**Kick-off: table tennis robot with a recycling net**

Our client, a sports brand that sells online, wants a robot for people who train alone at home or in a club. It hangs on the table's end, serves balls, catches the returns and serves them again. We plan 6,000 a year.

**It must fit**
- Balls of 40.0 to 40.6 mm and 2.7 g.
- Tables 1,525 mm wide and 2,740 mm long, with tops 12 to 25 mm thick.
- The client's 12 V, 5 A adapter (5.5 x 2.5 mm plug) and its 433 MHz remote.

**It must do**
- Hold at least 60 balls and serve up to 70 a minute.
- Throw at up to 15 m/s, with topspin, backspin or sidespin.
- Spread its shots to both far corners during a drill, with nobody touching it.
- Catch returns over at least 1,300 mm of width and up to 450 mm above the table, and bring them back by itself.
- Bear 60 N on its ball store, from the balls and a leaning hand.
- Draw no more than 38 W in play.

**Delivery**
Parcels get thrown about, and customers send back what they can't put together. So it ships assembled, net on, in a carton of 1,000 x 600 x 400 mm inside. It opens by hand, and a screwdriver is the only tool needed to fit it to a table. One person must hang it up alone: 7.5 kg at most, without the adapter.

**Cost**
The shop price is 249 euros, which leaves 75 euros for parts and assembly.

**Maker**
A mid-sized sporting goods factory with metal forming, welding, coating, plastics, woodworking and sewing, and the usual local suppliers of castings, extrusions, machined parts, rubber and electronics.

It is used indoors only.

## Design

**What the brief comes down to**

Returns end up at table height or below, and the muzzle must stand well above it, so every ball has to be lifted. A net 1,300 mm wide can't lie in a 1,000 mm carton, so it must fold. The worst load on the mount is 64 N of weight (6.5 kg) plus 60 N from a hand on the ball store's rear rim.

**Layout**

1. **Store low, queue up a tube.** An overhead store would need a separate lift. Instead, a rotor under the hopper pushes the balls into a riser, and each ball pushes the queue up. The way from the riser's mouth to the wheels is about 433 mm, or 11 balls, which weigh 0.29 N. The bore runs from 44 mm in the tube to 41.2 mm at the barrel's front, which still passes a 40.6 mm ball.

2. **Two wheels throw the ball.** With one wheel against a fixed guide, the ball leaves at half the rim speed. At 15 m/s a 45 mm wheel would need 12,700 rpm, and speed and spin would be tied together. Two wheels need 6,400 rpm without spin; the motors reach 9,500. Unequal speeds give topspin or backspin, and rolling the head turns that into sidespin.

3. **Of the aiming axes, only the pan is powered.** Corner shots during a drill need it. Pitch and roll are set by hand before play; at 75 euros I don't spend two more servos on them.

4. **Two wings and three poles carry the net.** Loose frames would fit the carton, but the customer would have to build them. The wings fold up beside the head, with their poles folded in.

**Throwing**

5. **Foam tyres, 35 mm apart.** The ball presses 2.5 mm into each tyre, with about 15 N. At a friction of 0.8 the two wheels peak at 24 N and average about 16 N over 28.7 mm of contact: 0.46 J. A ball at 15 m/s needs 0.30 J. Friction and foam stiffness are assumptions to test.

6. **One head shell, used twice.** Each half holds one motor, and the second half is the first turned half round about the barrel. That saves a mould, and the motors balance about the roll axis.

**Aiming**

7. **Pan.** The far corner lies 14.4 degrees off centre: 762 mm across, 2,973 mm from the pan axis. The range is 22 degrees each way. A head of about 0.45 kg at 116 mm needs 0.30 N m to reach 140 degrees a second in 0.05 s; the servo gives 0.45 N m through its 14:26 gears. Corner to corner takes about 0.26 s, and balls come 0.86 s apart at 70 a minute. The neck runs in two plain bearings about 61 mm apart, which take some 8 N each from the head's overhang.

8. **Pitch and roll.** The head's weight at 66 mm makes 0.29 N m. A rubber washer (friction 0.7, mean radius 7 mm) holds that with 59 N of clamping, easy for a knob on an M5 thread. Roll clicks every 45 degrees on two ball plungers.

**Feeding**

9. **Four pockets at 20 rpm** give 80 balls a minute. The gear motor's 0.9 N m is 20 N at the pockets' 45.5 mm radius; most of it is reserve against jams. A coil spring on the rotor sweeps the hopper floor and breaks arches. The controller reverses a stalled rotor and stops after three tries.

**Carrying the wings and the table's load**

10. **Steel bridges carry the wings.** A wing with its share of the net weighs about 1.25 kg at 0.4 m: 4.9 N m. Its two stops sit 39.5 mm out from the pivot, so each bears 62 N for as long as the robot is open. ABS would creep under that. Two 2 mm steel bridges outside the hopper carry pivots and stops, and the two wings' moments meet there. The rails, 13 x 1.2 mm tube, see about 20 MPa.

11. **Hooks under the top, pad above.** With the hand on the rear rim, the hook tips take (64 x 156 + 60 x 283) / 179 = 151 N, or 75 N each. At 192 mm that is 14.5 N m, or about 214 MPa at a drilled section. S235 would leave almost no margin, so the hooks are S355 with a 1.5 mm wall. Three holes set them for tops of 12, 20 and 28 mm. Their nuts are clinched in the bracket, so a screwdriver is enough.

12. **Floors that drain.** The mesh floors fall 47 mm over 556 mm, 4.8 degrees, toward the hopper.

**How the pieces are made at 6,000 a year**

- Pot, hopper, riser, neck, housings and head: moulded ABS. Rotor, stripper and pan sector: acetal. Collar, pinion and table pad: glass-filled nylon.
- Feed tube: sawn PVC pipe, which needs no mould.
- Plates, brackets and bridges: blanked steel, folded where needed. Frames, poles and hooks: bent tube. All powder coated.
- Motor plates and pitch washer: galvanised strip. Arbors and knob: turned brass.
- Net: die-cut mesh and tape, sewn. The back panel is laser cut, as it is too wide for our dies.
- Bought: motors, servo, switch, fuse holder, jack, plungers, magnets, Hall switch, screws.

**Wiring**

Power runs from the jack through a 4 A fuse and a rocker switch, which cuts every drive. The main board lies on the pot's floor. A lead coiled round the feed tube goes up to a small board in the pan housing; from there a slack loop lets the head pan, pitch and roll.

**Assembly and service**

1. Fit the pot with jack, fuse, switch and board; lower in the feeder, already plugged in.
2. Screw on the hopper; add bridges, centre pole, its clamp and the wall bracket.
3. Close the riser round the tube and bolt it in; add neck, pan drive and cap.
4. Build both half heads, close them round collar and barrel, and mount the head.
5. Fit carrier, pad and hooks, then the wings with their poles.
6. Slip the net's sleeves over the poles and close its tabs round the rails.

For service, six screws inside the hopper free the pot with the feeder in it.

**Check against the brief**

| Target | Verdict |
|---|---|
| 60 balls | Met: 64 lie in the hopper, about 11 more in the ball way |
| 70 a minute | To be tested: 80 with every pocket filled |
| 15 m/s | To be tested; about 17 expected |
| Three spins | Met by layout; amount to be tested |
| Both far corners | Met: 22 degrees against 14.4 |
| Catch 1,300 mm wide, 450 mm high | Met: about 1,460 mm at the narrowest, 510 mm under the lowest pole tip |
| Balls return by themselves | To be tested; two to four will probably stay in the emptied hopper, so its floor or the agitator must still change |
| 60 N on the store | Hooks met: 214 MPa against 355. Not shown for the ABS hopper behind the bracket: work out its stress, and its creep under the standing weight. I estimate that the pot tilts about 2 degrees, to be tested |
| 38 W | To be tested: 19 W at the shafts, about half of the input, so no margin; if it draws more, the wheels' current limit must come down |
| Carton | Size met: about 870 x 505 x 325 mm folded. Rough handling is open: padding to be designed, then drop-tested |
| Opens by hand, screwdriver only | Met: poles drop into notches, tabs are hook-and-loop, and the hooks' cross-head bolts meet clinched nuts |
| 7.5 kg | Met: I estimate 5.8 to 6.5 kg, so weigh the first one |
| Tops of 12 to 25 mm | Met, with a tilt between steps: a 13 mm top uses the 20 mm hole and leaves 7 mm, about 2 degrees |
| Adapter and remote | Adapter met: matching jack, and peak currents that add up to 4.8 A of its 5 A. Remote open: the receiver is for 433 MHz, but we need the client's code |
| 75 euros | Not costed, which must be done before release; hand-set pitch and roll, the shared head shell and the sawn tube serve it |

Weak spots that stay open: gritty balls can still stall the rotor, and a wing is no shelf. I estimate that its stops give way at about 35 N m, some 46 N pressed on the wing's end. I must ask the client whether warnings will do; if not, the feeder needs a stronger motor and the wings stronger stops.

design.py (build123d, millimetres) builds the pieces and their assembly, and ends with product, the parts list, where each made piece names the folder of its shop programs. Its other words: bodies: what moves as one, the first standing still; joins: how the copies of a body hold; joints: a tree, each at 0 in the pose drawn; after: joints that move first; holds_by: the pair that keeps a setting, or hand, or load; stops: copies that meet at the end of a range; couples: gears, screws, belts and cables; followers: pushed along until they touch; cables: drawn only; order: each copy with the way it comes from, and how far; show: about six seconds of the product at work; stands: false if it is held, hung or bolted down; mounted: what a wall, door or bench holds; comes_out: pulls right out; slings: cloth or cord fast to two bodies; bends: pressed aside as the other moves; in_place: wound, tied or threaded where it sits; yearly: how many are made in a year; spec: the ratings, loads, sizes and flows of such a product; turn: leaves its place by turning; drives: what moves each axis; tools: tool points with their payload. Part 1 of 4:

FILE: design.py
"""Table tennis robot with a two-wheel head and a recycling net; it hangs on the table's end."""

from functools import cache
from math import acos, atan2, copysign, cos, degrees, hypot, radians, sin, tan

from build123d import *


BALL_D = 40
DRAFT = 0.6  # of moulded walls, bosses and bores
WALL = 2.5  # pot and riser
SHELL = 2  # head, neck, pan housing and feeder bowl
PILOT, CLEAR, BOSS_D = 2.4, 3.2, 6  # holes and boss for a 2.9 tapping screw
BIG_PILOT, BIG_CLEAR, BIG_BOSS_D = 2.9, 3.8, 7  # the same for a 3.5 tapping screw
PILOT_L, RELIEF_D = 13, 5  # a tall boss is cored from its far end up to the pilot
CORNER_R = 3  # of stamped pieces
M3_HOLE, M4_HOLE, M5_HOLE = 3.4, 4.5, 5.5
M4_CLOSE, M5_CLOSE = 4.3, 5.3  # pivots and holes through tubes; 0.16 less when coated
DOWEL_D, DOWEL_H = 5.2, 1.5  # a spigot round a screw, which locates one moulding on the next
NYLON_T, WIDE_WASHER_T = 1, 1  # nylon washer M5; wide steel washers M4 and M5

# Pot, with the box at its rear
POT_D, POT_RIM_D, POT_H, POT_STEP_Z, POT_STEP_H, POT_EDGE_R = 145, 160, 110, 78, 7, 4
BOX_W, BOX_REAR, BOX_CORNER_R, BOX_HEEL_R = 56, 132, 6, 22
POT_SCREW_R, POT_SCREW_ANGLES = 74.5, (-33, -17, 45)  # on each side; the front pair ties the pot to the brace
SWITCH_AT, FUSE_AT, JACK_AT = (110, 24), (113, 17), (92, 52)  # y and z on the box's sides
SWITCH_CUT = 19.2, 13  # cut-out of a 21 x 15 rocker switch
PANEL_HOLE = 12.2  # M12 jack and fuse holder
BOARD_L, BOARD_W, BOARD_CUT, BOARD_T, BOARD_Y, BOARD_Z = 116, 45, 23, 1.6, 34.5, 11  # its rear corners are cut to the pot
POWER_PLUG, FEED_PLUG, INDEX_PLUG, MAIN_PLUG, PLUG_H = (22, 16), (-48, -7), (-37, -18.5), (-15, 17.5), 10  # on the board
BOARD_HOLES = [(s * x, y) for s in (-1, 1) for x, y in ((53, -18), (33, 17))]

# Feeder; z from the bowl's floor
FLOOR_Z, BOWL_FLOOR, BOWL_R, BOWL_FLANGE_R = 70, 2.5, 69, 77.2
BOWL_H = POT_H - FLOOR_Z
POCKETS, ORBIT_R, POCKET_R, ROTOR_POSE = 4, 45.5, 21.5, 58
CAM_R, CAM_OFF, CAM_LAG, NOSE_R = 38, 21, 83, 3  # each vane's rim is an eccentric arc, its centre so many degrees behind the pocket
ROTOR_Z, ROTOR_T = 26, 3  # the vanes push well above the ball's centre, and so keep it on the floor
DOME_R, DOME_TOP_R, DOME_Z, SKIRT_Z = 23.5, 13, 39, 4
HUB_FLATS, HUB_L, HUB_BORE, HUB_BORE_L, HUB_SET_Z, HUB_TAP = 14, 32, 6.02, 16, 7, 9  # hexagon hub
HUB_Z, SET_SCREW_L = DOME_Z - WALL - HUB_L, 5
AGITATOR_D, AGITATOR_WIRE, AGITATOR_L, AGITATOR_COILS = 8, 1.1, 92, 56  # it sweeps the hopper's floor round the throat, and bends past riser and braces
AGITATOR_R, AGITATOR_Z, AGITATOR_POSE, AGITATOR_RISE = 11.2, DOME_Z + 5, 20, 15  # its root, on a lug of the rotor; it rises over a vane
PEG_D, PEG_L, PEG_SLOT, LUG_W, LUG_T, WINDOW_L, WINDOW_W = AGITATOR_D - 2 * AGITATOR_WIRE + 0.3, 9, 2, 9, 3, 10.6, 7
LUG_R = AGITATOR_R - AGITATOR_D / 2 * sin(radians(AGITATOR_RISE))  # its face stops the spring
INDEX_R, MAGNET_D, MAGNET_H, PROBE_D, PROBE_L, PROBE_TOP, PROBE_BOSS_L = 18, 5, 3, 6, 15, -1.3, 8  # a magnet for each pocket, and a Hall switch under the floor
MAGNET_SEAT, MAGNET_CRUSH = MAGNET_H - 0.2, 0.12  # three flats in the seat are crushed by so much
STRIPPER_R, STRIPPER_H, STRIPPER_SPAN, STRIPPER_POST_H, STRIPPER_POST_SPAN = 51, ROTOR_Z - 1, 56, 28, 13  # up to the vanes; higher still outside the rotor
STRIPPER_AT = STRIPPER_R - BALL_D / 2 - 0.3, BOWL_R  # its centre: the blade ends at the riser, with the ball on the bore's axis
STRIPPER_FEET = [Vector(-STRIPPER_R - 4.2, 0).rotate(Axis.Z, a) for a in (15, 42)]
STRIPPER_SCREWS = [(STRIPPER_AT[0] + foot.X, STRIPPER_AT[1] + foot.Y) for foot in STRIPPER_FEET]
GEARBOX_D, GEARBOX_L, GEARBOX_OFF, GEARBOX_RING, GEAR_CAN_D, GEAR_CAN_L = 37, 26.5, 7, 31, 34.5, 30.8  # 37 mm spur gear motor
GEAR_BOSS_D, GEAR_BOSS_H, GEAR_SHAFT_D, GEAR_SHAFT_L, GEAR_FLAT, GEAR_FLAT_L = 12, 6, 6, 21, 5.5, 12
GEARBOX_SCREWS = [(GEARBOX_RING / 2 * cos(radians(a)), GEARBOX_RING / 2 * sin(radians(a)) - GEARBOX_OFF) for a in (30, 150, 210, 330)]

# Hopper: rows of z, half width, front, rear, corner radius
HOPPER_FRONT, HOPPER_REAR, HOPPER_HALF, LIP_Z, RIM_Z, HOPPER_T = -106, 148, 158, 157, 217, 3
HOPPER_Y, HOPPER_SIDE = (HOPPER_FRONT + HOPPER_REAR) / 2, (HOPPER_REAR - HOPPER_FRONT) / 2
HOPPER_OUTSIDE = [(POT_H, 84, -84, 137, 70), (117, 124, -92, 142, 42), (131, 135, HOPPER_FRONT, HOPPER_REAR, 14), (LIP_Z, HOPPER_HALF, HOPPER_FRONT, HOPPER_REAR, 3)]
HOPPER_INSIDE = [(POT_H + HOPPER_T, 83, -83, 135, 69), (120, 122, -90, 140, 40), (133, 133, HOPPER_FRONT + 3.25, HOPPER_REAR - 3.25, 11), (LIP_Z, 154, HOPPER_FRONT + HOPPER_T, HOPPER_REAR - HOPPER_T, 1.5)]
THROAT_R, THROAT_SLOT = 66, 49
BRACE_T, BRACE_HEAD = 4, 10  # at its root, and the length of its level top
FRONT_BRACE, REAR_BRACE = (26, 25, 92, 215), (47, 0, 104, 205)  # x at the wall, splay, length and top; they run past the throat
BRIDGE_T, BRIDGE_R, BRIDGE_LOW, BRIDGE_FOOT, BRIDGE_KNEE = 2, 2, 183, 150, (100, 125)  # steel strip outside the front and the rear wall

# Ball way: riser, feed tube, neck
TUBE_Y, BEND_R, WAY_D = 100, 45, 43  # bend and bore
FEED_TUBE_D, FEED_TUBE_WALL = 50, 3
RISER_Z = FLOOR_Z + BEND_R + BALL_D / 2 - 0.5  # where the lower elbow ends; the riser's z counts from here
RISER_MOUTH, RISER_SEAT, RISER_TOP, SCALLOP = -30.7, 45, 114, 14
RISER_SLOT_W, RISER_SLOT_H, RISER_SLOT_Z = 12, 4, 89
RISER_SCREWS = [(32.5, 98), (32.5, 40), (-29, 8), (7, -52)]  # y and z
RISER_FOOT_W, RISER_FOOT_H, RISER_FOOT_T, RISER_BOLT_X, RISER_BOLT_Z = 42, 18, 3, 34, 206
RISER_LIP, RISER_GUSSET, RISER_EAR_Y = 12, 24, 5
CLAMSHELL_BOSS_D, CLAMSHELL_BOSS_L, CLAMSHELL_SEAT, RISER_WEB_R = 8, 10, 4, 6.5
TUBE_PEG_D, TUBE_PEG_HOLE, TUBE_PEG_Z, TUBE_NOTCH_D = 6, 6.2, 14, 6.2  # pegs clock the tube, and its notch the neck housing
NECK_Z = 370  # where the upper elbow starts; z of neck and pan drive counts from here
TUBE_TOP = 2
FEED_TUBE_L = NECK_Z + TUBE_TOP - RISER_Z - RISER_SEAT
COIL_D, COIL_PITCH, COIL_Z, COIL_TURNS = 6.5, 14, 253, 8

# Neck and its housing
PITCH_Y, PITCH_UP, PITCH_DOWN, PAN_RANGE, ROLL_RANGE = -50, 30, 20, 22, 90
PAN_POSE, PITCH_POSE = 3, 4
JOURNAL_D, JOURNAL_PLAY, JOURNAL_TOP, THRUST_D = 47.1, 0.55, 6, 52
NECK_SCREWS = [(17, 39), (-35, 12)]  # y and z
TRUNNION_D, TRUNNION_X, TRUNNION_ROOT, TRUNNION_WALL, TRUNNION_CORE_D, M5_FLATS = 21, 30, 17, 3, 13.5, 8  # a nut lies behind each wall
KEY_Y, KEY_W, KEY_T, KEY_DEPTH, KEY_WASHER_D, KEY_BEND_R = 13, 5, 1, 4, 16, 1  # the tab of the knob's washer, behind the pitch axis
PIN_W, PIN_FROM, PIN_TOP, POST_W, POST_H = 8.5, 62.5, 73.5, 14, 21  # square top pin on its hollow post
POST_POCKET = [(-4.5, 56), (4.5, 48), (4.5, 60), (-4.5, 60)]
SLEEVE_D, SLEEVE_Z = 55, -18
HOUSING_W, HOUSING_FRONT, HOUSING_REAR, HOUSING_Z, HOUSING_TOP = 72, -19, 31, 15, 66
HOUSING_SCREWS = [(-31, 17), (31, 17)]
LEAD_IN, LEAD_OUT = (-25, 108), (-12, 110)  # x and z of the coiled lead and the head's lead, in notches under the pan cap

# Pan housing and drive
PAN_W, PAN_FRONT, PAN_REAR, PAN_TOP, PAN_CORNER_R = 100, -19, 25, 113, 6
CAP_SCREWS = [(x, y) for x in (44.5, -44.5) for y in (PAN_REAR - 5.5, PAN_FRONT + 5.5)]
CAP_BOSS_L, CAP_SEAT_T, CAP_WELL_D = 10, 4, 6.4  # the cap is screwed on from below
CAP_SEAT_Z = PAN_TOP - CAP_BOSS_L - CAP_SEAT_T
MODULE, PINION_TEETH, SECTOR_TEETH, SECTOR_KEPT, BACKLASH = 1.2, 14, 26, 7, 0.25
GEAR_Z, GEAR_W, SECTOR_HUB_D, SECTOR_RIM_R = 68.5, 5.4, 16, 12
SECTOR_WAIST = (GEAR_W + PIN_FROM - GEAR_Z) / 2  # where the square hole is tightest
SERVO_X = MODULE * (PINION_TEETH + SECTOR_TEETH) / 2
SERVO_L, SERVO_W, SERVO_EARS, SERVO_EAR_T, SERVO_UP, SERVO_DOWN, SERVO_AXIS = 40.4, 20, 54.5, 2.5, 10, 26.7, 10.1  # standard servo
SERVO_COLLAR_H, SPLINE_D, SPLINE_H, SPLINE_TEETH, SPLINE_DEPTH = 1.6, 5.9, 3.8, 25, 0.3
SERVO_HOLES = [(SERVO_AXIS - SERVO_L / 2 + x, y) for x in (-24.75, 24.75) for y in (-5, 5)]
PINION_WEB = 2
SERVO_Z = GEAR_Z + PINION_WEB + SPLINE_H + SERVO_COLLAR_H + SERVO_UP  # the ears' far face; the servo hangs upside down
LINK_L, LINK_W, LINK_AT, LINK_Z = 24, 30, (-27, -1), 77  # neck board
LINK_PLUG, SERVO_PLUG, HEAD_PLUG = (0, 10.5), (-6.2, 0.5), (5.2, 0.5)  # on the board
LINK_HOLES = [(-7.5, -10.5), (7.5, -10.5)]

# Collar and head; y from the pitch axis along the barrel, the muzzle toward -y
EAR_R, EAR_T, SHOULDER_T, FRICTION_T, BUSH_D = 11, 3, 2.8, 1, 8
EAR_X, BUSH_L = TRUNNION_X + FRICTION_T, FRICTION_T + EAR_T + KEY_T
EAR_HOLES = [(1, M5_CLOSE), (-1, BUSH_D + 0.25)]  # the knob clamps the right ear; the left one turns on a bush
SPIGOT_D, RIM_D, RIM_REAR, RIM_FRONT, RIM_SEAT, STOP_H, STOP_W = 47, 54, -34.6, -43, -37, 3, 4
NOTCHES, NOTCH_DEPTH, DETENT_D, DETENT_Y = 8, 0.9, 5, -39
DETENT_X = RIM_D / 2 + DETENT_D / 2 - NOTCH_DEPTH
PLUNGER_D, PLUNGER_L, PLUNGER_COLLAR_D, PLUNGER_COLLAR_T, PLUNGER_X = 6, 7, 6.5, 1, RIM_D / 2 + 0.5  # press-in ball plunger
KNOB_D, KNOB_L, KNOB_STUD_L, KNOB_RELIEF, KNOB_NECK_D = 18, 17, 12.5, 1.6, 3.9
HEAD_REAR, HEAD_FRONT, HEAD_HALF, RIDGE_W, RIDGE_H, FACE_SLOPE, HEAD_EDGE_R = -32, -98, 71, 11, 1.5, 3, 2.5
HEAD_SIDE = [(48, 67.5), (56, 52), (59, 36), (55.5, 17), (47, 0), (41.5, -16), (40, -32), (42, -50), (47, -67.5)]  # x and z: motor bulge above, waist below
SHELL_SCREWS, SHELL_SEAT_X = ((-38.5, 50), (-86, 58.5)), 9  # y and z
CRADLE_Y, HEAD_LEAD_Z, HEAD_LEAD_D, GUARD_Y, GUARD_Z = -78, 62, 3, -49, 59  # the lead enters over the wheel, behind a guard
GROMMET_HOLE, GROMMET_T, GROMMET_D, TIE_HEAD_W = 5, 1.5, 8, 4.7
BADGE_L, BADGE_W, BADGE_T, BADGE_AT = 62, 20, 0.5, (44.5, 34)
MUZZLE_D, MUZZLE_L, MUZZLE_BORE, MUZZLE_NECK_D, MUZZLE_FLUTES, MUZZLE_RIBS = 62, 14, 53, 50, 24, 45
BARREL_D, BARREL_BORE, BARREL_PART, BARREL_KEY_END = 46.2, 42.3, -46.5, -84
WHEEL_Y, WHEEL_D, WHEEL_W, WHEEL_GAP, TYRE_T = -66, 45, 12, 35, 9
WHEEL_Z = (WHEEL_D + WHEEL_GAP) / 2
MOTOR_X, MOTOR_D, MOTOR_L, MOTOR_SHAFT_D, MOTOR_SHAFT_L, MOTOR_BOSS_D, MOTOR_SCREW_R = 11.5, 27.7, 37.8, 2.3, 12, 10, 8  # 385 motor
PLATE_L, PLATE_LOW, PLATE_HIGH, PLATE_T = 52, -13, 12, 1.5  # motor plate, from the motor's axis
PLATE_HOLES = [(-21, -7), (21, -7)]
ARBOR_GAP, ARBOR_L, ARBOR_D, ARBOR_FLANGE_D, ARBOR_FLANGE_T, ARBOR_TAP = 3, 17.5, 6, 9, 3.5, 6.5
ARBOR_BORE, ARBOR_BORE_L, ARBOR_LEAD_L, ARBOR_PILOT = MOTOR_SHAFT_D - 0.02, MOTOR_SHAFT_L - ARBOR_GAP, 3, 2.1

# Wings; x and z from the pivot, y from the hopper's middle
TUBE_D, TUBE_WALL, HOOK_WALL = 13, 1.2, 1.5  # all frames, poles and hooks
PIVOT_X, PIVOT_Z, RAIL_Y, WING_L, WING_TAIL, WING_BEND_R, WING_FOLD = 111, 210, 142, 649, 13, 26, 99.65
RAIL_IN, RAIL_OUT = RAIL_Y - TUBE_D / 2, RAIL_Y + TUBE_D / 2
CHEEK_T, CHEEK_Y, CHEEK_BOSS_D, PIVOT_SPACER_L = 2, RAIL_OUT + NYLON_T, 7.6, 6
CHEEK_OUTLINE = [(-57, 7), (-57, -39), (-15, -39), (30, -27), (30, 7)]
CHEEK_SCREWS = [(-46, 0), (-46, -20), (0, -20)]
HANGER_T, HANGER_X, HANGER_W, HANGER_LIP, STOP_Z, STOP_D, STOP_L = 1.5, 39.5, 16, 10, -20, 10, 5
ROD_D, ROD_TAP, INNER_ROD, OUTER_ROD, ROD_TRAVEL = 8, 12, (54, -47), (610, 0), 5  # the inner rod is clamped in slots, with 20 N on the mesh
HANGER_FOOT = [(HANGER_X + HANGER_W / 2, -34), (62.5, -41), (62.5, -54), (40, -54), (HANGER_X - HANGER_W / 2, -45)]
FLOOR_L = hypot(OUTER_ROD[0] - INNER_ROD[0], OUTER_ROD[1] - INNER_ROD[1])
FLOOR_SLOPE = degrees(atan2(OUTER_ROD[1] - INNER_ROD[1], OUTER_ROD[0] - INNER_ROD[0]))
FLOOR_W, HEM_LEG, LOOP_SLANT = 266, 20, 50  # a pocket reaches so far back from its rod, and closes at this angle
MESH_T, TAPE_T, TAPE_W, GLUE = 0.5, 1, 12, 0.02

# Poles and net
POLE_X, POLE_PIVOT, POLE_TAIL, POLE_FOLD = OUTER_ROD[0], 20, 8, 92  # from the wing's pivot
POLE_LIFT, LOCK_Z = 7, 30  # a side pole is lifted until its pin leaves the clevis's notch, and then folds
SPRING_PIN_D, SPRING_PIN_L, SPRING_PIN_WALL, SPRING_PIN_CHAMFER, SPRING_PIN_SLOT = 3, 20, 0.6, 0.6, 0.36  # ISO 8752, as fitted
POLE_Y = HOPPER_Y + RAIL_Y
SIDE_KNEE, CENTRE_KNEE, CENTRE_FOOT, POLE_BOLT_Z = 632, 671, 133, 143
SADDLE, SADDLE_D = 2.5, 12  # the centre pole lies so deep in its two bosses
CLAMP_T, CLAMP_W, CLAMP_R, CLAMP_HALF, CLAMP_SLANT = 2, 14, 2, 41, 45  # its clamp, on the riser's bolts
STRAP_W, STRAP_ROLL_D, STRAP_Z = 16, 23, 160  # hook-and-loop strap, stowed round the pole's foot
ARM_ANGLE, ARM_L, POLE_BEND_R, POCKET_L, SLEEVE_R, SLEEVE_LEG = 51, 180, 39, 155, TUBE_D / 2 + GLUE, 26
CLEVIS_T, CLEVIS_GAP, CLEVIS_AXIS, CLEVIS_BACK, CLEVIS_FOOT = 1.5, TUBE_D + 0.6, 9.5, 8, 20  # the pole's axis from the web, and cheek and foot beyond it
CLEVIS_LOW, CLEVIS_WEB, CLEVIS_HORN = -42, (16, 40), 33.5  # z from the pole's pivot
CLEVIS_HALF, CLEVIS_PLAY = CLEVIS_GAP / 2 + CLEVIS_T, 0.2  # the lock nut is left so slack that the bolt slides
OUTER_ROD_L, SIDE_POLE_Y = 2 * RAIL_IN - CLEVIS_T, HOPPER_Y + RAIL_IN + CLEVIS_GAP / 2  # the rod runs from the front rail to the clevis, whose inner cheek lies on the rear one
TAB_W, TAB_H, REAR_TABS, END_TABS, CORNER_TAB_R = 25, 36, (94, 309, 517), (103, 9), 9.5
TAB_R, NET_OFF = (TUBE_D + TAPE_T) / 2 + GLUE, TUBE_D / 2 + GLUE + 2 * TAPE_T  # inside a tab's loop, and from a rail's axis to the mesh
NET_Y, NET_HEM_Z, NET_TOE_Y, NET_SAG, END_LEAN = POLE_Y + NET_OFF, 218, -65, 14, 4
NET_CORNER, SEAM_MARGIN = 20.5, 20
NET_NOTCH_W, NET_NOTCH_Z = 24, 272  # clears the clevis

# Table mount
BRACKET_T, BRACKET_LOW, BRACKET_TOP, BRACKET_R = 2, 140, 243, 2
BRACKET_Y, BRACKET_EAR_X, BRACKET_EAR_Z, BRACKET_FLANGE_Z = HOPPER_FRONT - BRIDGE_T - BRACKET_T, 52, 158, 163
BRACKET_TOP_BOLT, BRACKET_FOOT_BOLTS = (18, 207), ((18, 150), (45, 150))
BRACKET_BOLTS = [(s * x, z) for s in (-1, 1) for x, z in (BRACKET_TOP_BOLT, *BRACKET_FOOT_BOLTS)]
CARRIER_Y, CARRIER_LOW, CARRIER_TOP, CARRIER_EAR_Y, CARRIER_EAR_Z = -131, 188, 248, -88, 219
CARRIER_BOLT, SPACER_L = (-119, 235), 5
HOOK_X, HOOK_BOLT_Z, HOOK_STEP, HOOK_TOP, HOOK_LOW, HOOK_REACH, HOOK_SPLAY, HOOK_BEND_R = 32, 196, 8, 227, 96, 192, 10, 36
HOOK_HOLES = [k * HOOK_STEP for k in range(3)]  # from the bolt
HOOK_Y = CARRIER_Y + TUBE_D / 2
BRACKET_IN = HOOK_X + TUBE_D / 2 + 0.6  # with room for the coats and the fold
CARRIER_IN = BRACKET_IN + BRACKET_T + SPACER_L + 0.3
STANDOFF_D, STANDOFF_L = 7.1, 10  # the hooks' nuts, clinched in the bracket
TABLE_Z, TABLE_T = 229, 12  # the table's top face; the hooks' holes suit tops of 12, 20 and 28
TIP_D, TIP_L, TIP_END = 18, 24, 4
HOOK_END = TABLE_Z - TABLE_T - TIP_END
PAD_W, PAD_L, PAD_T, PAD_RIM_H, PAD_RIBS, PAD_BOLT, LINER_T = 100, 95, 3, 6.5, (-40, -20, 0, 20, 40), (30, 10.5), 2
PAD_Z = TABLE_Z + LINER_T
PAD_H = CARRIER_TOP - PAD_Z

X, Y, Z = Vector(1, 0, 0), Vector(0, 1, 0), Vector(0, 0, 1)
ON_BASE = Align.CENTER, Align.CENTER, Align.MIN
UNDER = Align.CENTER, Align.CENTER, Align.MAX
SLOPE = tan(radians(DRAFT))


def facing(point, way, across=None):
    """A place at the point with its z along way."""
    return Plane(Vector(point), x_dir=across, z_dir=way).location


def boss(points, way, d, length, draft=DRAFT, mode=Mode.ADD):
    """Round bosses, d across at the points and narrowing along way."""
    with Locations(*[facing(p, way) for p in points]):
        Cone(d / 2, d / 2 - length * tan(radians(draft)), length, align=ON_BASE, mode=mode)


def cored(points, way, d, depth, draft=DRAFT):
    """Moulded holes, d across at their mouths."""
    boss(points, way, d, depth, draft, Mode.SUBTRACT)


def bore(points, way, d, depth):
    with Locations(*[facing(p, way) for p in points]):
        Cylinder(d / 2, depth, align=ON_BASE, mode=Mode.SUBTRACT)


def rib(point, way, across, width, thickness, height, mode=Mode.ADD):
    """A drafted bar or slot that rises from the point along way, its width lying across."""
    with BuildSketch(Plane(Vector(point), x_dir=across, z_dir=way)) as root:
        Rectangle(width, thickness)
    extrude(root.sketch, height, taper=DRAFT, mode=mode)


def turned(points, axis=Axis.Z, mode=Mode.ADD):
    """Revolves an outline of (radius, place along the axis) about z or y."""
    with BuildSketch(Plane.XZ if axis == Axis.Z else Plane.XY) as half:
        Polygon(*points, align=None)
    revolve(half.sketch, axis, mode=mode)


def tub(rows):
    """A solid through rounded rectangles, each row giving z, half width, front, rear and corner radius."""
    with BuildPart() as body:
        for z, half, front, rear, radius in rows:
            with BuildSketch(Plane.XY.offset(z)):
                with Locations((0, (front + rear) / 2)):
                    RectangleRounded(2 * half, rear - front, radius)
        loft(ruled=True)
    return body.part


def drafted(row, z):
    """The row of a tub carried to another height; its walls open upward."""
    grow = (z - row[0]) * SLOPE
    return z, row[1] + grow, row[2] - grow, row[3] + grow, row[4] + grow


def plate(outline, holes, thickness, radius=0):
    """A flat piece on z = 0; holes are (x, y, d)."""
    with BuildPart() as flat:
        with BuildSketch() as face:
            Polygon(*outline, align=None)
            if radius:
                fillet(face.vertices(), radius)
            for x, y, d in holes:
                with Locations((x, y)):
                    Circle(d / 2, mode=Mode.SUBTRACT)
        extrude(amount=thickness, dir=Z)
    return flat.part


def rounded_face(corners):
    """A face through corners of (x, y) or (x, y, radius)."""
    with BuildSketch() as face:
        Polygon(*[corner[:2] for corner in corners], align=None)
        for x, y, radius in [corner for corner in corners if len(corner) > 2]:
            fillet(face.vertices().sort_by_distance((x, y, 0))[0], radius)
    return face.sketch


def folded(thickness, width, start, runs):
    """A strip whose underside leaves start (x, z) along x. A run is a length, or a fold's inside radius and its angle upward."""
    section = Plane((start[0], 0, start[1] + thickness / 2), x_dir=Y, z_dir=X)
    with BuildPart() as strip:
        for run in runs:
            with BuildSketch(section) as face:
                Rectangle(width, thickness)
            if isinstance(run, tuple):
                radius, angle = run
                crease = section.origin + section.y_dir * copysign(radius + thickness / 2, angle)
                revolve(face.sketch, Axis(crease, Y * copysign(1, -angle)), abs(angle))
                section = Plane(crease + (section.origin - crease).rotate(Axis.Y, -angle), x_dir=Y, z_dir=section.z_dir.rotate(Axis.Y, -angle))
            else:
                extrude(face.sketch, run, dir=section.z_dir)
                section = section.offset(run)
    return strip.part


def oblong(length, width):
    return [(-length / 2, -width / 2), (length / 2, -width / 2), (length / 2, width / 2), (-length / 2, width / 2)]


# ---------------------------------------------------------------- pot and feeder
POT_SCREWS = [(s * POT_SCREW_R * cos(radians(a)), POT_SCREW_R * sin(radians(a))) for s in (-1, 1) for a in POT_SCREW_ANGLES]


def box_side(side, y, z):
    """A place on the left (-1) or right (1) wall of the pot's rear box, its z outward."""
    return facing((side * (BOX_W / 2 - (POT_H - z) * SLOPE), y, z), (side, 0, -SLOPE), (side * SLOPE, 0, 1))


@cache
def pot_form(inset):
    """The pot's outer form, or the room that lies inset within it."""
    low, rim, step = POT_D / 2 - inset, POT_RIM_D / 2 - inset, POT_STEP_Z + inset / 2
    top = POT_H, BOX_W / 2 - inset, POT_D / 4, BOX_REAR - inset, BOX_CORNER_R - inset
    with BuildPart() as form:
        add(tub([drafted(top, inset), top]))
        with BuildSketch(Plane.YZ) as heel:
            with Locations((BOX_REAR - inset - (POT_H - BOX_HEEL_R) * SLOPE + 0.2, inset)):
                Rectangle(2 * BOX_REAR, 2 * POT_H, align=(Align.MAX, Align.MIN))
            fillet(heel.vertices().group_by(Axis.Y)[0].sort_by(Axis.X)[-1], BOX_HEEL_R - inset)
            with Locations((0, BOX_HEEL_R)):
                Rectangle(4 * BOX_REAR, POT_H, align=(Align.CENTER, Align.MIN))
        extrude(amount=BOX_W, both=True, mode=Mode.INTERSECT)
        with BuildSketch(Plane.XZ) as half:
            Polygon((0, inset), (low - step * SLOPE, inset), (low, step), (rim - (POT_H - step - POT_STEP_H) * SLOPE, step + POT_STEP_H), (rim, POT_H), (0, POT_H), align=None)
            fillet(half.vertices().group_by(Axis.Y)[0].sort_by(Axis.X)[-1], POT_EDGE_R - inset)
        revolve(axis=Axis.Z)
    return form.part


def make_pot():
    boss_top = POT_H - SHELL
    with BuildPart() as pot:
        add(pot_form(0))
        add(pot_form(WALL), mode=Mode.SUBTRACT)
        boss([(x, y, POT_STEP_Z) for x, y in POT_SCREWS], Z, BIG_BOSS_D + 0.2, boss_top - POT_STEP_Z)
        add(pot_form(0), mode=Mode.INTERSECT)  # the bosses run out in the step
        cored([(x, y, boss_top) for x, y in POT_SCREWS], -Z, PILOT, boss_top - POT_STEP_Z - POT_STEP_H - 1)
        boss([(x, BOARD_Y + y, WALL) for x, y in BOARD_HOLES], Z, BOSS_D, BOARD_Z - WALL)
        cored([(x, BOARD_Y + y, BOARD_Z) for x, y in BOARD_HOLES], -Z, PILOT, BOARD_Z - WALL)
        with Locations(box_side(-1, *SWITCH_AT).position):
            Box(3 * WALL, SWITCH_CUT[1], SWITCH_CUT[0], mode=Mode.SUBTRACT)
        bore([(BOX_W, *at) for at in (FUSE_AT, JACK_AT)], -X, PANEL_HOLE, BOX_W)
    return pot.part


def make_feeder_bowl():
    rim, inside = BOWL_R + BOWL_H * SLOPE, BOWL_R - SHELL
    with BuildPart() as bowl:
        turned([(0, -BOWL_FLOOR), (BOWL_R, -BOWL_FLOOR), (rim + 0.1, BOWL_H - SHELL), (BOWL_FLANGE_R, BOWL_H - SHELL), (BOWL_FLANGE_R, BOWL_H), (rim - SHELL, BOWL_H), (inside, 0), (0, 0)])
        rib((0, BOWL_R, BOWL_H), -Z, X, WAY_D + 2 * WALL + 1.4, 30, BOWL_H, Mode.SUBTRACT)  # exit
        boss([(0, INDEX_R, -BOWL_FLOOR)], -Z, PROBE_D + 3.4, PROBE_BOSS_L)
        cored([(0, INDEX_R, PROBE_TOP)], -Z, PROBE_D + 0.05, PROBE_L, -DRAFT)
        bore([(0, 0, 0)], -Z, GEAR_BOSS_D + 0.3, BOWL_FLOOR)
        bore([(x, y, 0) for x, y in GEARBOX_SCREWS], -Z, M3_HOLE, BOWL_FLOOR)
        bore([(x, y, 0) for x, y in STRIPPER_SCREWS], -Z, CLEAR, BOWL_FLOOR)
        bore([(x, y, BOWL_H) for x, y in POT_SCREWS], -Z, CLEAR, SHELL)
    return bowl.part


def make_stripper():
    """A curved blade under the rotor that steers each ball out of its pocket into the riser."""
    with BuildPart() as stripper:
        lean = STRIPPER_POST_H * SLOPE
        turned([(STRIPPER_R, 0), (STRIPPER_R + WALL, 0), (STRIPPER_R + WALL - lean, STRIPPER_POST_H), (STRIPPER_R + lean, STRIPPER_POST_H)])
        with BuildPart(mode=Mode.INTERSECT):
            for span, height in ((STRIPPER_SPAN, STRIPPER_H), (STRIPPER_POST_SPAN, STRIPPER_POST_H)):
                with BuildSketch():
                    Polygon((0, 0), *[Vector(-2 * STRIPPER_R, 0).rotate(Axis.Z, a) for a in (0, span)], align=None)
                extrude(amount=height, taper=DRAFT)
        boss(STRIPPER_FEET, Z, BOSS_D, 12)
        cored(STRIPPER_FEET, Z, PILOT, 10)
    return stripper.part


def make_rotor_hub():
    """A set screw holds it on the flat of the gear motor's 6 mm D shaft; its hexagon drives the rotor."""
    with BuildPart() as hub:
        with BuildSketch():
            RegularPolygon(HUB_FLATS / 2, 6, major_radius=False)
        extrude(amount=HUB_L)
        bore([(0, 0, 0)], Z, HUB_BORE, HUB_BORE_L)
        bore([(0, 0, HUB_SET_Z)], Y, 4, HUB_FLATS)
        bore([(0, 0, HUB_L)], -Z, 3, HUB_TAP)
        bore([(0, 0, HUB_L)], -Z, 2.5, HUB_TAP + 3)
    return hub.part


CAM_AT = Vector(CAM_OFF, 0).rotate(Axis.Z, -CAM_LAG)
MAGNETS = [Vector(INDEX_R, 0, SKIRT_Z).rotate(Axis.Z, ROTOR_POSE + 360 * k / POCKETS) for k in range(POCKETS)]
AGITATOR = Rot(Z=AGITATOR_POSE) * Pos(AGITATOR_R, 0, AGITATOR_Z) * Rot(Y=90 - AGITATOR_RISE)
AGITATOR_WAY, PEG_UP, LUG_OUT = Plane(AGITATOR).z_dir, -Plane(AGITATOR).x_dir, X.rotate(Axis.Z, AGITATOR_POSE)


def peg_window():
    """The room under the agitator's peg, open through the rotor's dome."""
    with BuildPart() as window:
        rib(LUG_OUT * (LUG_R + WINDOW_L / 2 - 0.3) + Z * ROTOR_Z, Z, LUG_OUT, WINDOW_L, WINDOW_W, AGITATOR_Z + PEG_L - ROTOR_Z)
        split(bisect_by=Plane(AGITATOR.position, z_dir=PEG_UP), keep=Keep.BOTTOM)
    return window.part


def make_rotor():
    """A vane's nose pushes the ball round the bowl, and its rim then cams it out. Vane and guide meet the ball at 65 degrees or more, and do not wedge it."""
    disc_top, lean = ROTOR_Z + ROTOR_T, (ROTOR_Z - SKIRT_Z) * SLOPE
    dome = [(DOME_R - lean, SKIRT_Z), (DOME_R, ROTOR_Z), (DOME_R, disc_top), (DOME_TOP_R, DOME_Z), (0, DOME_Z)]
    with BuildSketch() as vane:
        with Locations(CAM_AT):
            Circle(CAM_R)
        Polygon((0, 0), *[Vector(3 * CAM_R, 0).rotate(Axis.Z, a) for a in (0, -360 / POCKETS)], align=None, mode=Mode.INTERSECT)
        with PolarLocations(ORBIT_R, POCKETS):
            Circle(POCKET_R, mode=Mode.SUBTRACT)
        fillet(vane.vertices().filter_by(lambda v: hypot(v.X, v.Y) > CAM_R), NOSE_R)
    with BuildPart() as peg:  # the spring's first coils are stretched over it
        with Locations(AGITATOR * Pos(Z=-LUG_T)):
            Cylinder(PEG_D / 2, LUG_T + PEG_L, align=ON_BASE)
        chamfer(peg.edges().filter_by(GeomType.CIRCLE).sort_by(Axis.Z)[-1], 0.5)
    with BuildPart() as rotor:
        boss(MAGNETS, Z, MAGNET_D + 2.8, DOME_Z - SKIRT_Z, -DRAFT)
        turned([(0, SKIRT_Z), *dome], mode=Mode.INTERSECT)
        cored(MAGNETS, Z, MAGNET_D - 0.8, DOME_Z - SKIRT_Z)
        with BuildSketch(Plane.XY.offset(ROTOR_Z)):
            with PolarLocations(0, POCKETS, ROTOR_POSE):
                add(vane.sketch)
            Circle(DOME_R - 1, mode=Mode.SUBTRACT)
        extrude(amount=ROTOR_T)
        turned([*dome, (0, DOME_Z - WALL), (DOME_TOP_R - 1.3, DOME_Z - WALL), (DOME_R - WALL, disc_top - 1), (DOME_R - WALL + lean + 0.1, SKIRT_Z)])
        with BuildSketch(*[facing(p, Z, X) for p in MAGNETS]):
            Circle(MAGNET_D / 2 + 0.05)
            RegularPolygon(MAGNET_D / 2 - MAGNET_CRUSH, 3, major_radius=False, mode=Mode.INTERSECT)
        extrude(amount=MAGNET_SEAT, mode=Mode.SUBTRACT)
        with BuildSketch(Plane.XY.offset(DOME_Z - WALL)):
            RegularPolygon(HUB_FLATS / 2 + SHELL, 6, major_radius=False)
        extrude(amount=DOME_Z - WALL - ROTOR_Z, dir=-Z, taper=DRAFT)
        with BuildSketch(Plane.XY.offset(DOME_Z - WALL)):  # socket for the hub
            RegularPolygon(HUB_FLATS / 2 + 0.05, 6, major_radius=False)
        extrude(amount=DOME_Z - WALL - ROTOR_Z, dir=-Z, taper=-DRAFT, mode=Mode.SUBTRACT)
        bore([(0, 0, DOME_Z)], -Z, M3_HOLE, WALL)
        rib(LUG_OUT * (LUG_R - LUG_T / 2) + Z * DOME_Z, Z, LUG_OUT, LUG_T, LUG_W, AGITATOR_Z + LUG_W / 2 - DOME_Z)
        add(peg_window(), mode=Mode.SUBTRACT)
        add(peg.part)
        rib(AGITATOR.position + AGITATOR_WAY * LUG_T - PEG_UP * (PEG_SLOT / 2), PEG_UP, AGITATOR_WAY, 2 * PEG_L, PEG_SLOT, LUG_W, Mode.SUBTRACT)  # cores out peg and lug
    return rotor.part


def sleeve(outside, inside, length):
    with BuildPart() as ring:
        Cylinder(outside / 2, length, align=ON_BASE)
        Cylinder(inside / 2, length, align=ON_BASE, mode=Mode.SUBTRACT)
    return ring.part


def make_agitator_spring():
    """A coil spring, drawn as the tube that it fills"""
    return sleeve(AGITATOR_D, AGITATOR_D - 2 * AGITATOR_WIRE, AGITATOR_L)


BOARD_OUTLINE = [(s * x, y) for s in (1, -1) for x, y in ((BOARD_L / 2, -BOARD_W / 2), (BOARD_L / 2, BOARD_W / 2 - BOARD_CUT), (BOARD_L / 2 - BOARD_CUT, BOARD_W / 2))[::s]]


def make_main_board():
    return plate(BOARD_OUTLINE, [(x, y, CLEAR) for x, y in BOARD_HOLES], BOARD_T)


def make_neck_board():
    return plate(oblong(LINK_L, LINK_W), [(x, y, CLEAR) for x, y in LINK_HOLES], BOARD_T)


# ---------------------------------------------------------------- hopper
def wall_inside(z):
    """From the hopper's middle to the inner face of its front or rear wall."""
    return HOPPER_SIDE - HOPPER_T + (z - LIP_Z) * SLOPE


def hopper_holes(side):
    """x, z and diameter of the bolt holes through the front (-1) or rear (1) wall."""
    holes = [(s * PIVOT_X, PIVOT_Z, M5_CLOSE) for s in (-1, 1)]
    if side < 0:
        return holes + [(x, z, M4_HOLE) for x, z in BRACKET_BOLTS]
    return holes + [(0, POLE_BOLT_Z, M5_HOLE)] + [(s * RISER_BOLT_X, RISER_BOLT_Z, M4_HOLE) for s in (-1, 1)]


HOPPER_MID_WALL = [[(a + b) / 2 for a, b in zip(outer, inner)] for outer, inner in zip(HOPPER_OUTSIDE, HOPPER_INSIDE)]


def brace(wall, side, x, splay, length, top):
    """A rib that falls from the front (-1) or rear (1) wall to the floor."""
    root = Vector(side * x, HOPPER_Y + wall * HOPPER_SIDE, POT_H)
    way = Vector(side * sin(radians(splay)), -wall * cos(radians(splay)), 0)
    with BuildPart() as web:
        rib(root + way * length / 2, Z, way, length + 4 * BRACE_T, BRACE_T, top - POT_H)
        with BuildSketch(Plane(root, x_dir=way, z_dir=way.cross(Z))):
            Polygon((0, 0), (length, 0), (length, HOPPER_T), (BRACE_HEAD, top - POT_H), (0, top - POT_H), align=None)
        extrude(amount=BRACE_T, both=True, mode=Mode.INTERSECT)
    return web.part


def make_hopper():
    with BuildPart() as braces:  # they carry the table mount's and the centre pole's moments to the screws of the pot
        for side in (-1, 1):
            add([brace(-1, side, *FRONT_BRACE), brace(1, side, *REAR_BRACE)])
        add(tub([*HOPPER_MID_WALL, (RIM_Z, *HOPPER_MID_WALL[-1][1:])]), mode=Mode.INTERSECT)
    with BuildPart() as hopper:
        add(tub(HOPPER_OUTSIDE))
        add(tub(HOPPER_INSIDE), mode=Mode.SUBTRACT)
        for side in (-1, 1):
            way, face = Y * side, HOPPER_Y + side * HOPPER_SIDE
            with BuildSketch(Plane.YZ):
                Polygon((face, LIP_Z), (face, RIM_Z), *[(HOPPER_Y + side * wall_inside(z), z) for z in (RIM_Z, LIP_Z)], align=None)
            extrude(amount=HOPPER_HALF - HOPPER_OUTSIDE[-1][-1], both=True)
            cheek = [(s * (PIVOT_X + x), face, PIVOT_Z + z) for s in (-1, 1) for x, z in CHEEK_SCREWS]
            stand = CHEEK_Y - HOPPER_SIDE
            boss(cheek, way, CHEEK_BOSS_D, stand)
            cored([Vector(p) + way * stand for p in cheek], -way, BIG_PILOT, stand - 1)
        add(braces.part)
        boss([(x, HOPPER_FRONT, z) for x, z in BRACKET_BOLTS if z < BRIDGE_LOW], -Y, SADDLE_D, BRIDGE_T)  # the bracket's foot bears here
        boss([(0, HOPPER_REAR, z) for z in (POLE_BOLT_Z, RISER_BOLT_Z)], Y, SADDLE_D, POLE_Y - TUBE_D / 2 + SADDLE - HOPPER_REAR)
        cored([(0, POLE_Y, RISER_BOLT_Z)], -Y, SADDLE_D / 2, POLE_Y - HOPPER_REAR)
        bore([(0, POLE_Y, POT_H)], Z, TUBE_D, RIM_Z - POT_H)
        for side in (-1, 1):
            for x, z, d in hopper_holes(side):
                bore([(x, HOPPER_Y + side * (HOPPER_SIDE - 5), z)], Y * side, d, 20)
        with BuildSketch(Plane.XY.offset(POT_H)):
            Circle(THROAT_R)
            RectangleRounded(THROAT_SLOT, BOX_REAR - WALL, 2, align=(Align.CENTER, Align.MIN))
        extrude(amount=HOPPER_T, mode=Mode.SUBTRACT)
        bore([(x, y, POT_H) for x, y in POT_SCREWS], Z, CLEAR, HOPPER_T)
        bore([(s * RISER_BOLT_X, TUBE_Y + RISER_EAR_Y, POT_H) for s in (-1, 1)], Z, M4_HOLE, HOPPER_T)
    return hopper.part


# ---------------------------------------------------------------- riser, feed tube and neck
@cache
def riser_way(wall):
    """The lower elbow and its socket, wall thicker all round than the bore."""
    r, socket = WAY_D / 2 + wall, FEED_TUBE_D / 2 + 0.05 + wall
    with BuildPart() as way:
        with BuildSketch():
            Circle(r)
        revolve(axis=Axis((0, -BEND_R, 0), -X), revolution_arc=90)
        turned([(0, 0), (r, 0), (r, RISER_SEAT - 3 * wall - 0.5), (socket, RISER_SEAT - wall), (socket, RISER_TOP), (0, RISER_TOP)])
    return way.part


def dowels(points, way):
    boss(points, way, DOWEL_D, DOWEL_H, 3)


def dowel_seats(points, way):
    cored(points, way, DOWEL_D + 0.1, DOWEL_H + 0.2, 3)


def clamshell_bosses(points, side):
    """Bosses across a seam at x = 0: the right half has the clearance holes, the left the pilots and the spigots."""
    spots = [Vector(0, y, z) for y, z in points]
    if side > 0:
        boss(spots, X, CLAMSHELL_BOSS_D, CLAMSHELL_SEAT)
        dowel_seats(spots, X)
        cored(spots, X, CLEAR + 0.1, CLAMSHELL_BOSS_L)
    else:
        boss(spots, -X, CLAMSHELL_BOSS_D, CLAMSHELL_BOSS_L)
        dowels(spots, X)
        cored([spot + X * DOWEL_H for spot in spots], -X, PILOT, CLAMSHELL_BOSS_L + DOWEL_H)


def riser_slot(side, mode):
    rib((0, -FEED_TUBE_D / 2, RISER_SLOT_Z), X * side, Z, RISER_SLOT_H, 4 * WALL, RISER_SLOT_W / 2, mode)


def riser_half(side):
    foot, foot_z = HOPPER_Y + wall_inside(RISER_BOLT_Z) - TUBE_Y, RISER_BOLT_Z - RISER_Z
    with BuildPart() as half:
        add(riser_way(WALL))
        split(bisect_by=Plane.YZ, keep=Keep.TOP if side > 0 else Keep.BOTTOM)
        with BuildSketch(Plane.YZ):  # joins bosses and foot along the seam
            Polygon((0, 28), (35, 36), (35, foot_z - 20), (foot - 1, foot_z - RISER_FOOT_H / 2 + 1), (foot - 1, foot_z + RISER_FOOT_H / 2 - 1), (35, 102), (0, 102), align=None)
            for y, z in RISER_SCREWS[2:]:
                with Locations((y, z)):
                    Circle(RISER_WEB_R)
        extrude(amount=WALL, dir=X * side)
        with BuildSketch(Plane.YZ):  # lies on the hopper's rear wall
            low, high = foot_z - RISER_FOOT_H / 2, foot_z + RISER_FOOT_H / 2
            lean = RISER_FOOT_H / 2 * SLOPE
            back = foot - RISER_FOOT_T - (RISER_BOLT_X - M4_HOLE) * SLOPE
            Polygon((back, low), (foot - lean, low), (foot + lean, high), (back, high), align=None)
        extrude(amount=RISER_FOOT_W, dir=X * side, taper=DRAFT)
        for z in (low + WALL / 2 + 0.5, high - WALL / 2 - 0.5):  # two lips stiffen the foot
            rib((0, foot - (RISER_LIP + 1) / 2, z), X * side, Y, RISER_LIP - 1, WALL, RISER_FOOT_W - 1)
            if side > 0:  # they run on to the socket; at the left the coiled lead passes here
                rib((0, foot - 20, z), X, Y, 32, WALL, RISER_GUSSET)
        floor = POT_H + HOPPER_T - RISER_Z
        under, over = floor - THROAT_SLOT / 2 * SLOPE, floor + RISER_FOOT_T + (RISER_BOLT_X - M4_HOLE) * SLOPE
        rib((0, RISER_EAR_Y, (under + over) / 2), X * side, Y, RISER_FOOT_H, over - under, RISER_FOOT_W)  # lies on the hopper's floor
        for way, y, z in ((Y, foot, foot_z), (Z, RISER_EAR_Y, floor)):  # open slots for the bolts
            with Locations(facing((side * (RISER_BOLT_X + RISER_FOOT_W / 2 - M4_HOLE / 2), y, z), way, X)):
                Box(RISER_FOOT_W, M4_HOLE, 10, mode=Mode.SUBTRACT)
        clamshell_bosses(RISER_SCREWS, side)
        add(riser_way(0), mode=Mode.SUBTRACT)
        boss([(side * (FEED_TUBE_D / 2 + 1), 0, RISER_SEAT + TUBE_PEG_Z)], -X * side, TUBE_PEG_D, FEED_TUBE_WALL + 0.5)  # holds the tube
        with Locations((0, RISER_MOUTH, 0)):
            Box(4 * BEND_R, BEND_R, 3 * BEND_R, align=(Align.CENTER, Align.MAX, Align.MAX), mode=Mode.SUBTRACT)
        mouth = half.faces().filter_by(Plane.XZ).sort_by_distance((0, RISER_MOUTH, -BEND_R))[0]
        chamfer(mouth.edges().sort_by(SortBy.LENGTH)[-2], 0.8)  # the bore's lead-in
        riser_slot(side, Mode.SUBTRACT)
        with BuildSketch(Plane.YZ):  # the rim dips toward the front
            Polygon((-30, RISER_TOP - SCALLOP), (-8, RISER_TOP + 0.5), (-30, RISER_TOP + 0.5), align=None)
        extrude(amount=FEED_TUBE_D, dir=X * side, taper=-DRAFT, mode=Mode.SUBTRACT)
    return half.part


def make_riser_right():
    return riser_half(1)


def make_riser_left():
    return riser_half(-1)


def make_feed_tube():
    with BuildPart() as tube:
        add(sleeve(FEED_TUBE_D, FEED_TUBE_D - 2 * FEED_TUBE_WALL, FEED_TUBE_L))
        bore([(-FEED_TUBE_D, 0, TUBE_PEG_Z)], X, TUBE_PEG_HOLE, 2 * FEED_TUBE_D)
        bore([(0, 0, FEED_TUBE_L)], Y, TUBE_NOTCH_D, FEED_TUBE_D)
    return tube.part


@cache
def neck_way(wall):
    """The upper elbow, wall thicker all round than the bore."""
    with BuildPart() as way:
        with BuildSketch():
            Circle(WAY_D / 2 + wall)
        revolve(axis=Axis((0, -BEND_R, 0), X), revolution_arc=90)
        with Locations(facing((0, -BEND_R, BEND_R), -Y, X)):
            Cylinder(WAY_D / 2 + wall, -PITCH_Y - BEND_R + TRUNNION_D / 2 + 2, align=ON_BASE)
    return way.part

def mitre(pivot, way, half_width):
    """Cuts a tube's mouth back along way. Neck and collar each take half of the pitch's angle, so the ball way stays open at both stops."""
    reach, half = 2 * WAY_D, WAY_D / 2 + 3.5
    with BuildSketch(Plane.YZ) as wedge:
        with Locations(pivot):
            Polygon((0, 0), (way * half * tan(radians(PITCH_UP / 2)), half), (-way * reach, half), (-way * reach, -half), (way * half * tan(radians(PITCH_DOWN / 2)), -half), align=None)
    extrude(wedge.sketch, half_width, both=True, mode=Mode.SUBTRACT)


def neck_half(side):
    """The elbow that pans. Its mitred mouth is the pitch joint's two stops."""
    pivot = 0, PITCH_Y, BEND_R
    with BuildPart() as half:
        add(neck_way(SHELL))
        mitre(pivot[1:], 1, WAY_D)
        split(bisect_by=Plane.XY.offset(JOURNAL_TOP + 1))
        turned([(WAY_D / 2 - 1, TUBE_TOP + 0.2), (JOURNAL_D / 2, TUBE_TOP + 0.6), (JOURNAL_D / 2, JOURNAL_TOP), (THRUST_D / 2, JOURNAL_TOP + 0.15), (THRUST_D / 2, JOURNAL_TOP + SHELL), (WAY_D / 2 - 1, JOURNAL_TOP + SHELL + 0.8)])
        split(bisect_by=Plane.YZ, keep=Keep.TOP if side > 0 else Keep.BOTTOM)
        boss([(side * TRUNNION_X, *pivot[1:])], -X * side, TRUNNION_D, TRUNNION_X - TRUNNION_ROOT, -DRAFT)  # its face takes the friction washer
        cored([(side * TRUNNION_ROOT, *pivot[1:])], X * side, TRUNNION_D - 2 * SHELL, TRUNNION_X - TRUNNION_ROOT - WALL)
        boss([(side * TRUNNION_X, *pivot[1:])], -X * side, TRUNNION_CORE_D, TRUNNION_X - TRUNNION_ROOT)
        mitre(pivot[1:], 1, WAY_D / 2)  # in front of the mouth it stands clear of the ball
        with BuildSketch(Plane((side * (TRUNNION_X - TRUNNION_WALL), *pivot[1:]), x_dir=Z, z_dir=-X * side)):  # the nut is pressed in from the ball way
            RegularPolygon(M5_FLATS / 2 - 0.045, 6, major_radius=False)
        extrude(amount=TRUNNION_X - TRUNNION_ROOT, taper=-DRAFT, mode=Mode.SUBTRACT)
        bore([pivot], X * side, M5_CLOSE, TRUNNION_X)
        if side > 0:  # a slotted lug takes the tab of the knob's washer
            key = Vector(TRUNNION_X, PITCH_Y + KEY_Y + KEY_T / 2, BEND_R)
            rib(key - X * (TRUNNION_X - TRUNNION_ROOT) - Y, X, Z, KEY_W + 2 * SHELL + 0.6, KEY_T + 2 * SHELL + 2.6, TRUNNION_X - TRUNNION_ROOT)
            rib(key, -X, Z, KEY_W + 0.3, KEY_T + 0.6, KEY_DEPTH + 0.5, Mode.SUBTRACT)
        rib((0, 0, PIN_FROM - POST_H / 2), X * side, Y, POST_W, POST_H, POST_W / 2)
        with BuildSketch(Plane.YZ):
            Polygon(*POST_POCKET, align=None)
        extrude(amount=POST_W / 2 - WALL, dir=X * side, taper=DRAFT, mode=Mode.SUBTRACT)
        rib((0, 0, (PIN_FROM - 1 + PIN_TOP) / 2), X * side, Y, PIN_W + 0.08, PIN_TOP - PIN_FROM + 1, PIN_W / 2 + 0.03)  # the sector is pushed over both halves
        webs = [Vector(0, y, z) for y, z in NECK_SCREWS]
        boss([*webs, webs[1] + Vector(0, 4, 4)], X * side, BIG_BOSS_D + 3, SHELL, 2)
        clamshell_bosses(NECK_SCREWS, side)
        add(neck_way(0), mode=Mode.SUBTRACT)
    return half.part


def make_neck_right():
    return neck_half(1)


def make_neck_left():
    return neck_half(-1)


@cache
def housing_form(inset):
    """The neck housing's block, flaring up from its sleeve; its front is cut away later."""
    top = HOUSING_TOP, HOUSING_W / 2 - inset, 2 * HOUSING_FRONT, HOUSING_REAR - inset, 5 - inset
    foot = JOURNAL_TOP - SHELL + inset, SLEEVE_D / 2 + 1.5 - inset, 2 * HOUSING_FRONT, SLEEVE_D / 2 + 1.5 - inset, 14 - inset
    return tub([foot, drafted(top, HOUSING_Z + inset / 2), top])


def make_neck_housing():
    """Keyed and cemented on the feed tube; its ring is the pan's lower bearing, and its front edges stop the neck just past its range."""
    socket, seat = FEED_TUBE_D / 2 + 0.03, (JOURNAL_D + JOURNAL_PLAY) / 2
    with BuildPart() as housing:
        add(housing_form(0))
        add(housing_form(SHELL), mode=Mode.SUBTRACT)
        boss([(x, y, JOURNAL_TOP) for x, y in HOUSING_SCREWS], Z, BIG_BOSS_D + 2, HOUSING_TOP - JOURNAL_TOP)
        add(housing_form(0), mode=Mode.INTERSECT)
        cored([(x, y, HOUSING_TOP) for x, y in HOUSING_SCREWS], -Z, PILOT, PILOT_L)
        dowel_seats([(x, y, HOUSING_TOP) for x, y in HOUSING_SCREWS], -Z)
        cored([(x, y, 0) for x, y in HOUSING_SCREWS], Z, RELIEF_D, HOUSING_TOP - PILOT_L)
        split(bisect_by=Plane((0, HOUSING_FRONT, HOUSING_TOP), z_dir=(0, 1, -SLOPE)))
        turned([(socket, SLEEVE_Z), (SLEEVE_D / 2 - 0.3, SLEEVE_Z), (SLEEVE_D / 2, JOURNAL_TOP - SHELL), (SLEEVE_D / 2, JOURNAL_TOP), (0, JOURNAL_TOP), (0, TUBE_TOP)])
        turned([(0, SLEEVE_Z), (socket + 0.7, SLEEVE_Z), (socket + 0.2, SLEEVE_Z + 0.6), (socket, TUBE_TOP), (seat + 0.05, TUBE_TOP), (seat, JOURNAL_TOP), (0, JOURNAL_TOP)], mode=Mode.SUBTRACT)
        with BuildSketch(Plane.XZ.offset(-seat - 0.1)):  # key for the tube's notch
            with Locations((0, TUBE_TOP)):
                Circle(TUBE_NOTCH_D / 2 - 0.08)
                Rectangle(TUBE_NOTCH_D, TUBE_NOTCH_D, align=(Align.CENTER, Align.MIN), mode=Mode.SUBTRACT)
        extrude(amount=SHELL, dir=Y)
    return housing.part


@cache
def pan_form(inset):
    top = PAN_TOP, PAN_W / 2 - inset, PAN_FRONT + inset, PAN_REAR - inset, PAN_CORNER_R - inset
    return tub([drafted(top, HOUSING_TOP + inset), top])


def lead_notches(mode):
    """Each lead is laid in with its plug on."""
    for (x, z), d in (LEAD_IN, COIL_D + 0.4), (LEAD_OUT, HEAD_LEAD_D + 0.4):
        rib((x, PAN_REAR, PAN_TOP), -Z, X, d + 2 * (PAN_TOP - z) * SLOPE, 3 * SHELL, PAN_TOP - z, mode)
        with Locations(facing((x, PAN_REAR, z), Y)):
            Cylinder(d / 2, 3 * SHELL, mode=mode)


def make_pan_housing():
    floor = HOUSING_TOP + SHELL
    posts, link = [(SERVO_X + x, y) for x, y in SERVO_HOLES], [(LINK_AT[0] + x, LINK_AT[1] + y) for x, y in LINK_HOLES]
    with BuildPart() as housing:
        add(pan_form(0))
        add(pan_form(SHELL), mode=Mode.SUBTRACT)
        boss([(x, y, floor) for x, y in CAP_SCREWS], Z, CAP_WELL_D + 2.8, PAN_TOP - CAP_BOSS_L - floor)
        cored([(x, y, HOUSING_TOP) for x, y in CAP_SCREWS], Z, CAP_WELL_D, CAP_SEAT_Z - HOUSING_TOP)
        bore([(x, y, CAP_SEAT_Z) for x, y in CAP_SCREWS], Z, CLEAR, CAP_SEAT_T)
        boss([(x, y, floor) for x, y in posts], Z, BIG_BOSS_D, SERVO_Z - SERVO_EAR_T - floor)
        cored([(x, y, SERVO_Z - SERVO_EAR_T) for x, y in posts], -Z, BIG_PILOT, 14)
        boss([(x, y, floor) for x, y in link], Z, BOSS_D, LINK_Z - floor)
        boss([(LINK_AT[0], LINK_AT[1] + 5.5, floor)], Z, 3, LINK_Z - floor)  # backs the board under its plugs
        cored([(x, y, LINK_Z) for x, y in link], -Z, PILOT, LINK_Z - floor)
        boss([(0, 0, HOUSING_TOP)], -Z, SECTOR_HUB_D + 2 * SHELL, 3)  # the pan's upper bearing
        cored([(0, 0, floor)], -Z, SECTOR_HUB_D + 0.25, SHELL + 3)
        dowels([(x, y, HOUSING_TOP) for x, y in HOUSING_SCREWS], -Z)
        bore([(x, y, floor) for x, y in HOUSING_SCREWS], -Z, CLEAR, SHELL + DOWEL_H)
        bore([(SERVO_X, 0, floor)], -Z, 8, SHELL)  # for the pinion's screw
        lead_notches(Mode.SUBTRACT)
    return housing.part


def make_pan_cap():
    top = SHELL, PAN_W / 2, PAN_FRONT, PAN_REAR, PAN_CORNER_R
    with BuildPart() as cap:
        add(tub([(0, *top[1:]), top]))
        fillet(cap.edges().group_by(Axis.Z)[-1], 1.2)
        boss([(x, y, 0) for x, y in CAP_SCREWS], -Z, BOSS_D + 0.2, CAP_BOSS_L)  # they also locate it in the corners
        cored([(x, y, -CAP_BOSS_L) for x, y in CAP_SCREWS], Z, PILOT, CAP_BOSS_L)
    return cap.part


def gear_face(teeth, kept):
    """An involute wheel with a tooth on +x, or a sector of so many of its teeth; 20 degree pressure angle."""
    pitch = MODULE * teeth / 2
    base, root, tip = pitch * cos(radians(20)), pitch - 1.25 * MODULE, pitch + MODULE

    def involute(r):
        return tan(acos(base / r)) - acos(base / r)

    def flank(r, side):
        angle = (3.1416 * MODULE / 2 - BACKLASH / 2) / (2 * pitch) + involute(pitch) - involute(max(r, base))
        return r * cos(angle), side * r * sin(angle)

    with BuildSketch() as tooth:
        with BuildLine():
            for side in (-1, 1):
                Line(flank(root - 0.3, side), flank(base, side))
                ThreePointArc(flank(base, side), flank(pitch + 0.1, side), flank(tip, side))
            Line(flank(tip, -1), flank(tip, 1))
            Line(flank(root - 0.3, -1), flank(root - 0.3, 1))
        make_face()
    with BuildSketch() as wheel:
        Circle(root)
        if kept < teeth:
            Polygon((0, 0), *[Vector(2 * tip, 0).rotate(Axis.Z, a * 180 * kept / teeth) for a in (-1, 0, 1)], align=None, mode=Mode.INTERSECT)
        with PolarLocations(0, kept, -180 * (kept - 1) / teeth if kept < teeth else 0, 360 * kept / teeth):
            add(tooth.sketch)
    return wheel.sketch


def spline_face(d=SPLINE_D):
    """The servo's 25-tooth spline."""
    with BuildSketch() as face:
        Polygon(*[Vector(d / 2 - SPLINE_DEPTH * (k % 2), 0).rotate(Axis.Z, 180 * k / SPLINE_TEETH) for k in range(2 * SPLINE_TEETH)], align=None)
    return face.sketch


def make_pan_pinion():
    with BuildPart() as pinion:
        extrude(gear_face(PINION_TEETH, PINION_TEETH), GEAR_W, dir=Z)
        with BuildSketch(Plane.XY.offset(PINION_WEB)):
            add(spline_face(SPLINE_D - 0.05))  # a light press
        extrude(amount=GEAR_W, mode=Mode.SUBTRACT)
        bore([(0, 0, 0)], Z, CLEAR, PINION_WEB)
    return pinion.part


def make_pan_sector():
    """Keyed by the neck's square pin, and captive between the post under it and the servo over it."""
    hub = GEAR_Z + GEAR_W - PIN_FROM
    with BuildPart() as sector:
        extrude(gear_face(SECTOR_TEETH, SECTOR_KEPT), GEAR_W, dir=Z)
        cored([(0, 0, 0)], Z, 2 * SECTOR_RIM_R, GEAR_W - WALL)
        boss([(0, 0, GEAR_W)], -Z, SECTOR_HUB_D + 0.1, hub)
        with BuildSketch(Plane.XY.offset(SECTOR_WAIST)):
            Rectangle(PIN_W - 0.02, PIN_W - 0.02)
        extrude(amount=hub, both=True, taper=-DRAFT, mode=Mode.SUBTRACT)
    return sector.part


# ---------------------------------------------------------------- collar and head
SHOULDER_Y = HEAD_REAR + 0.15
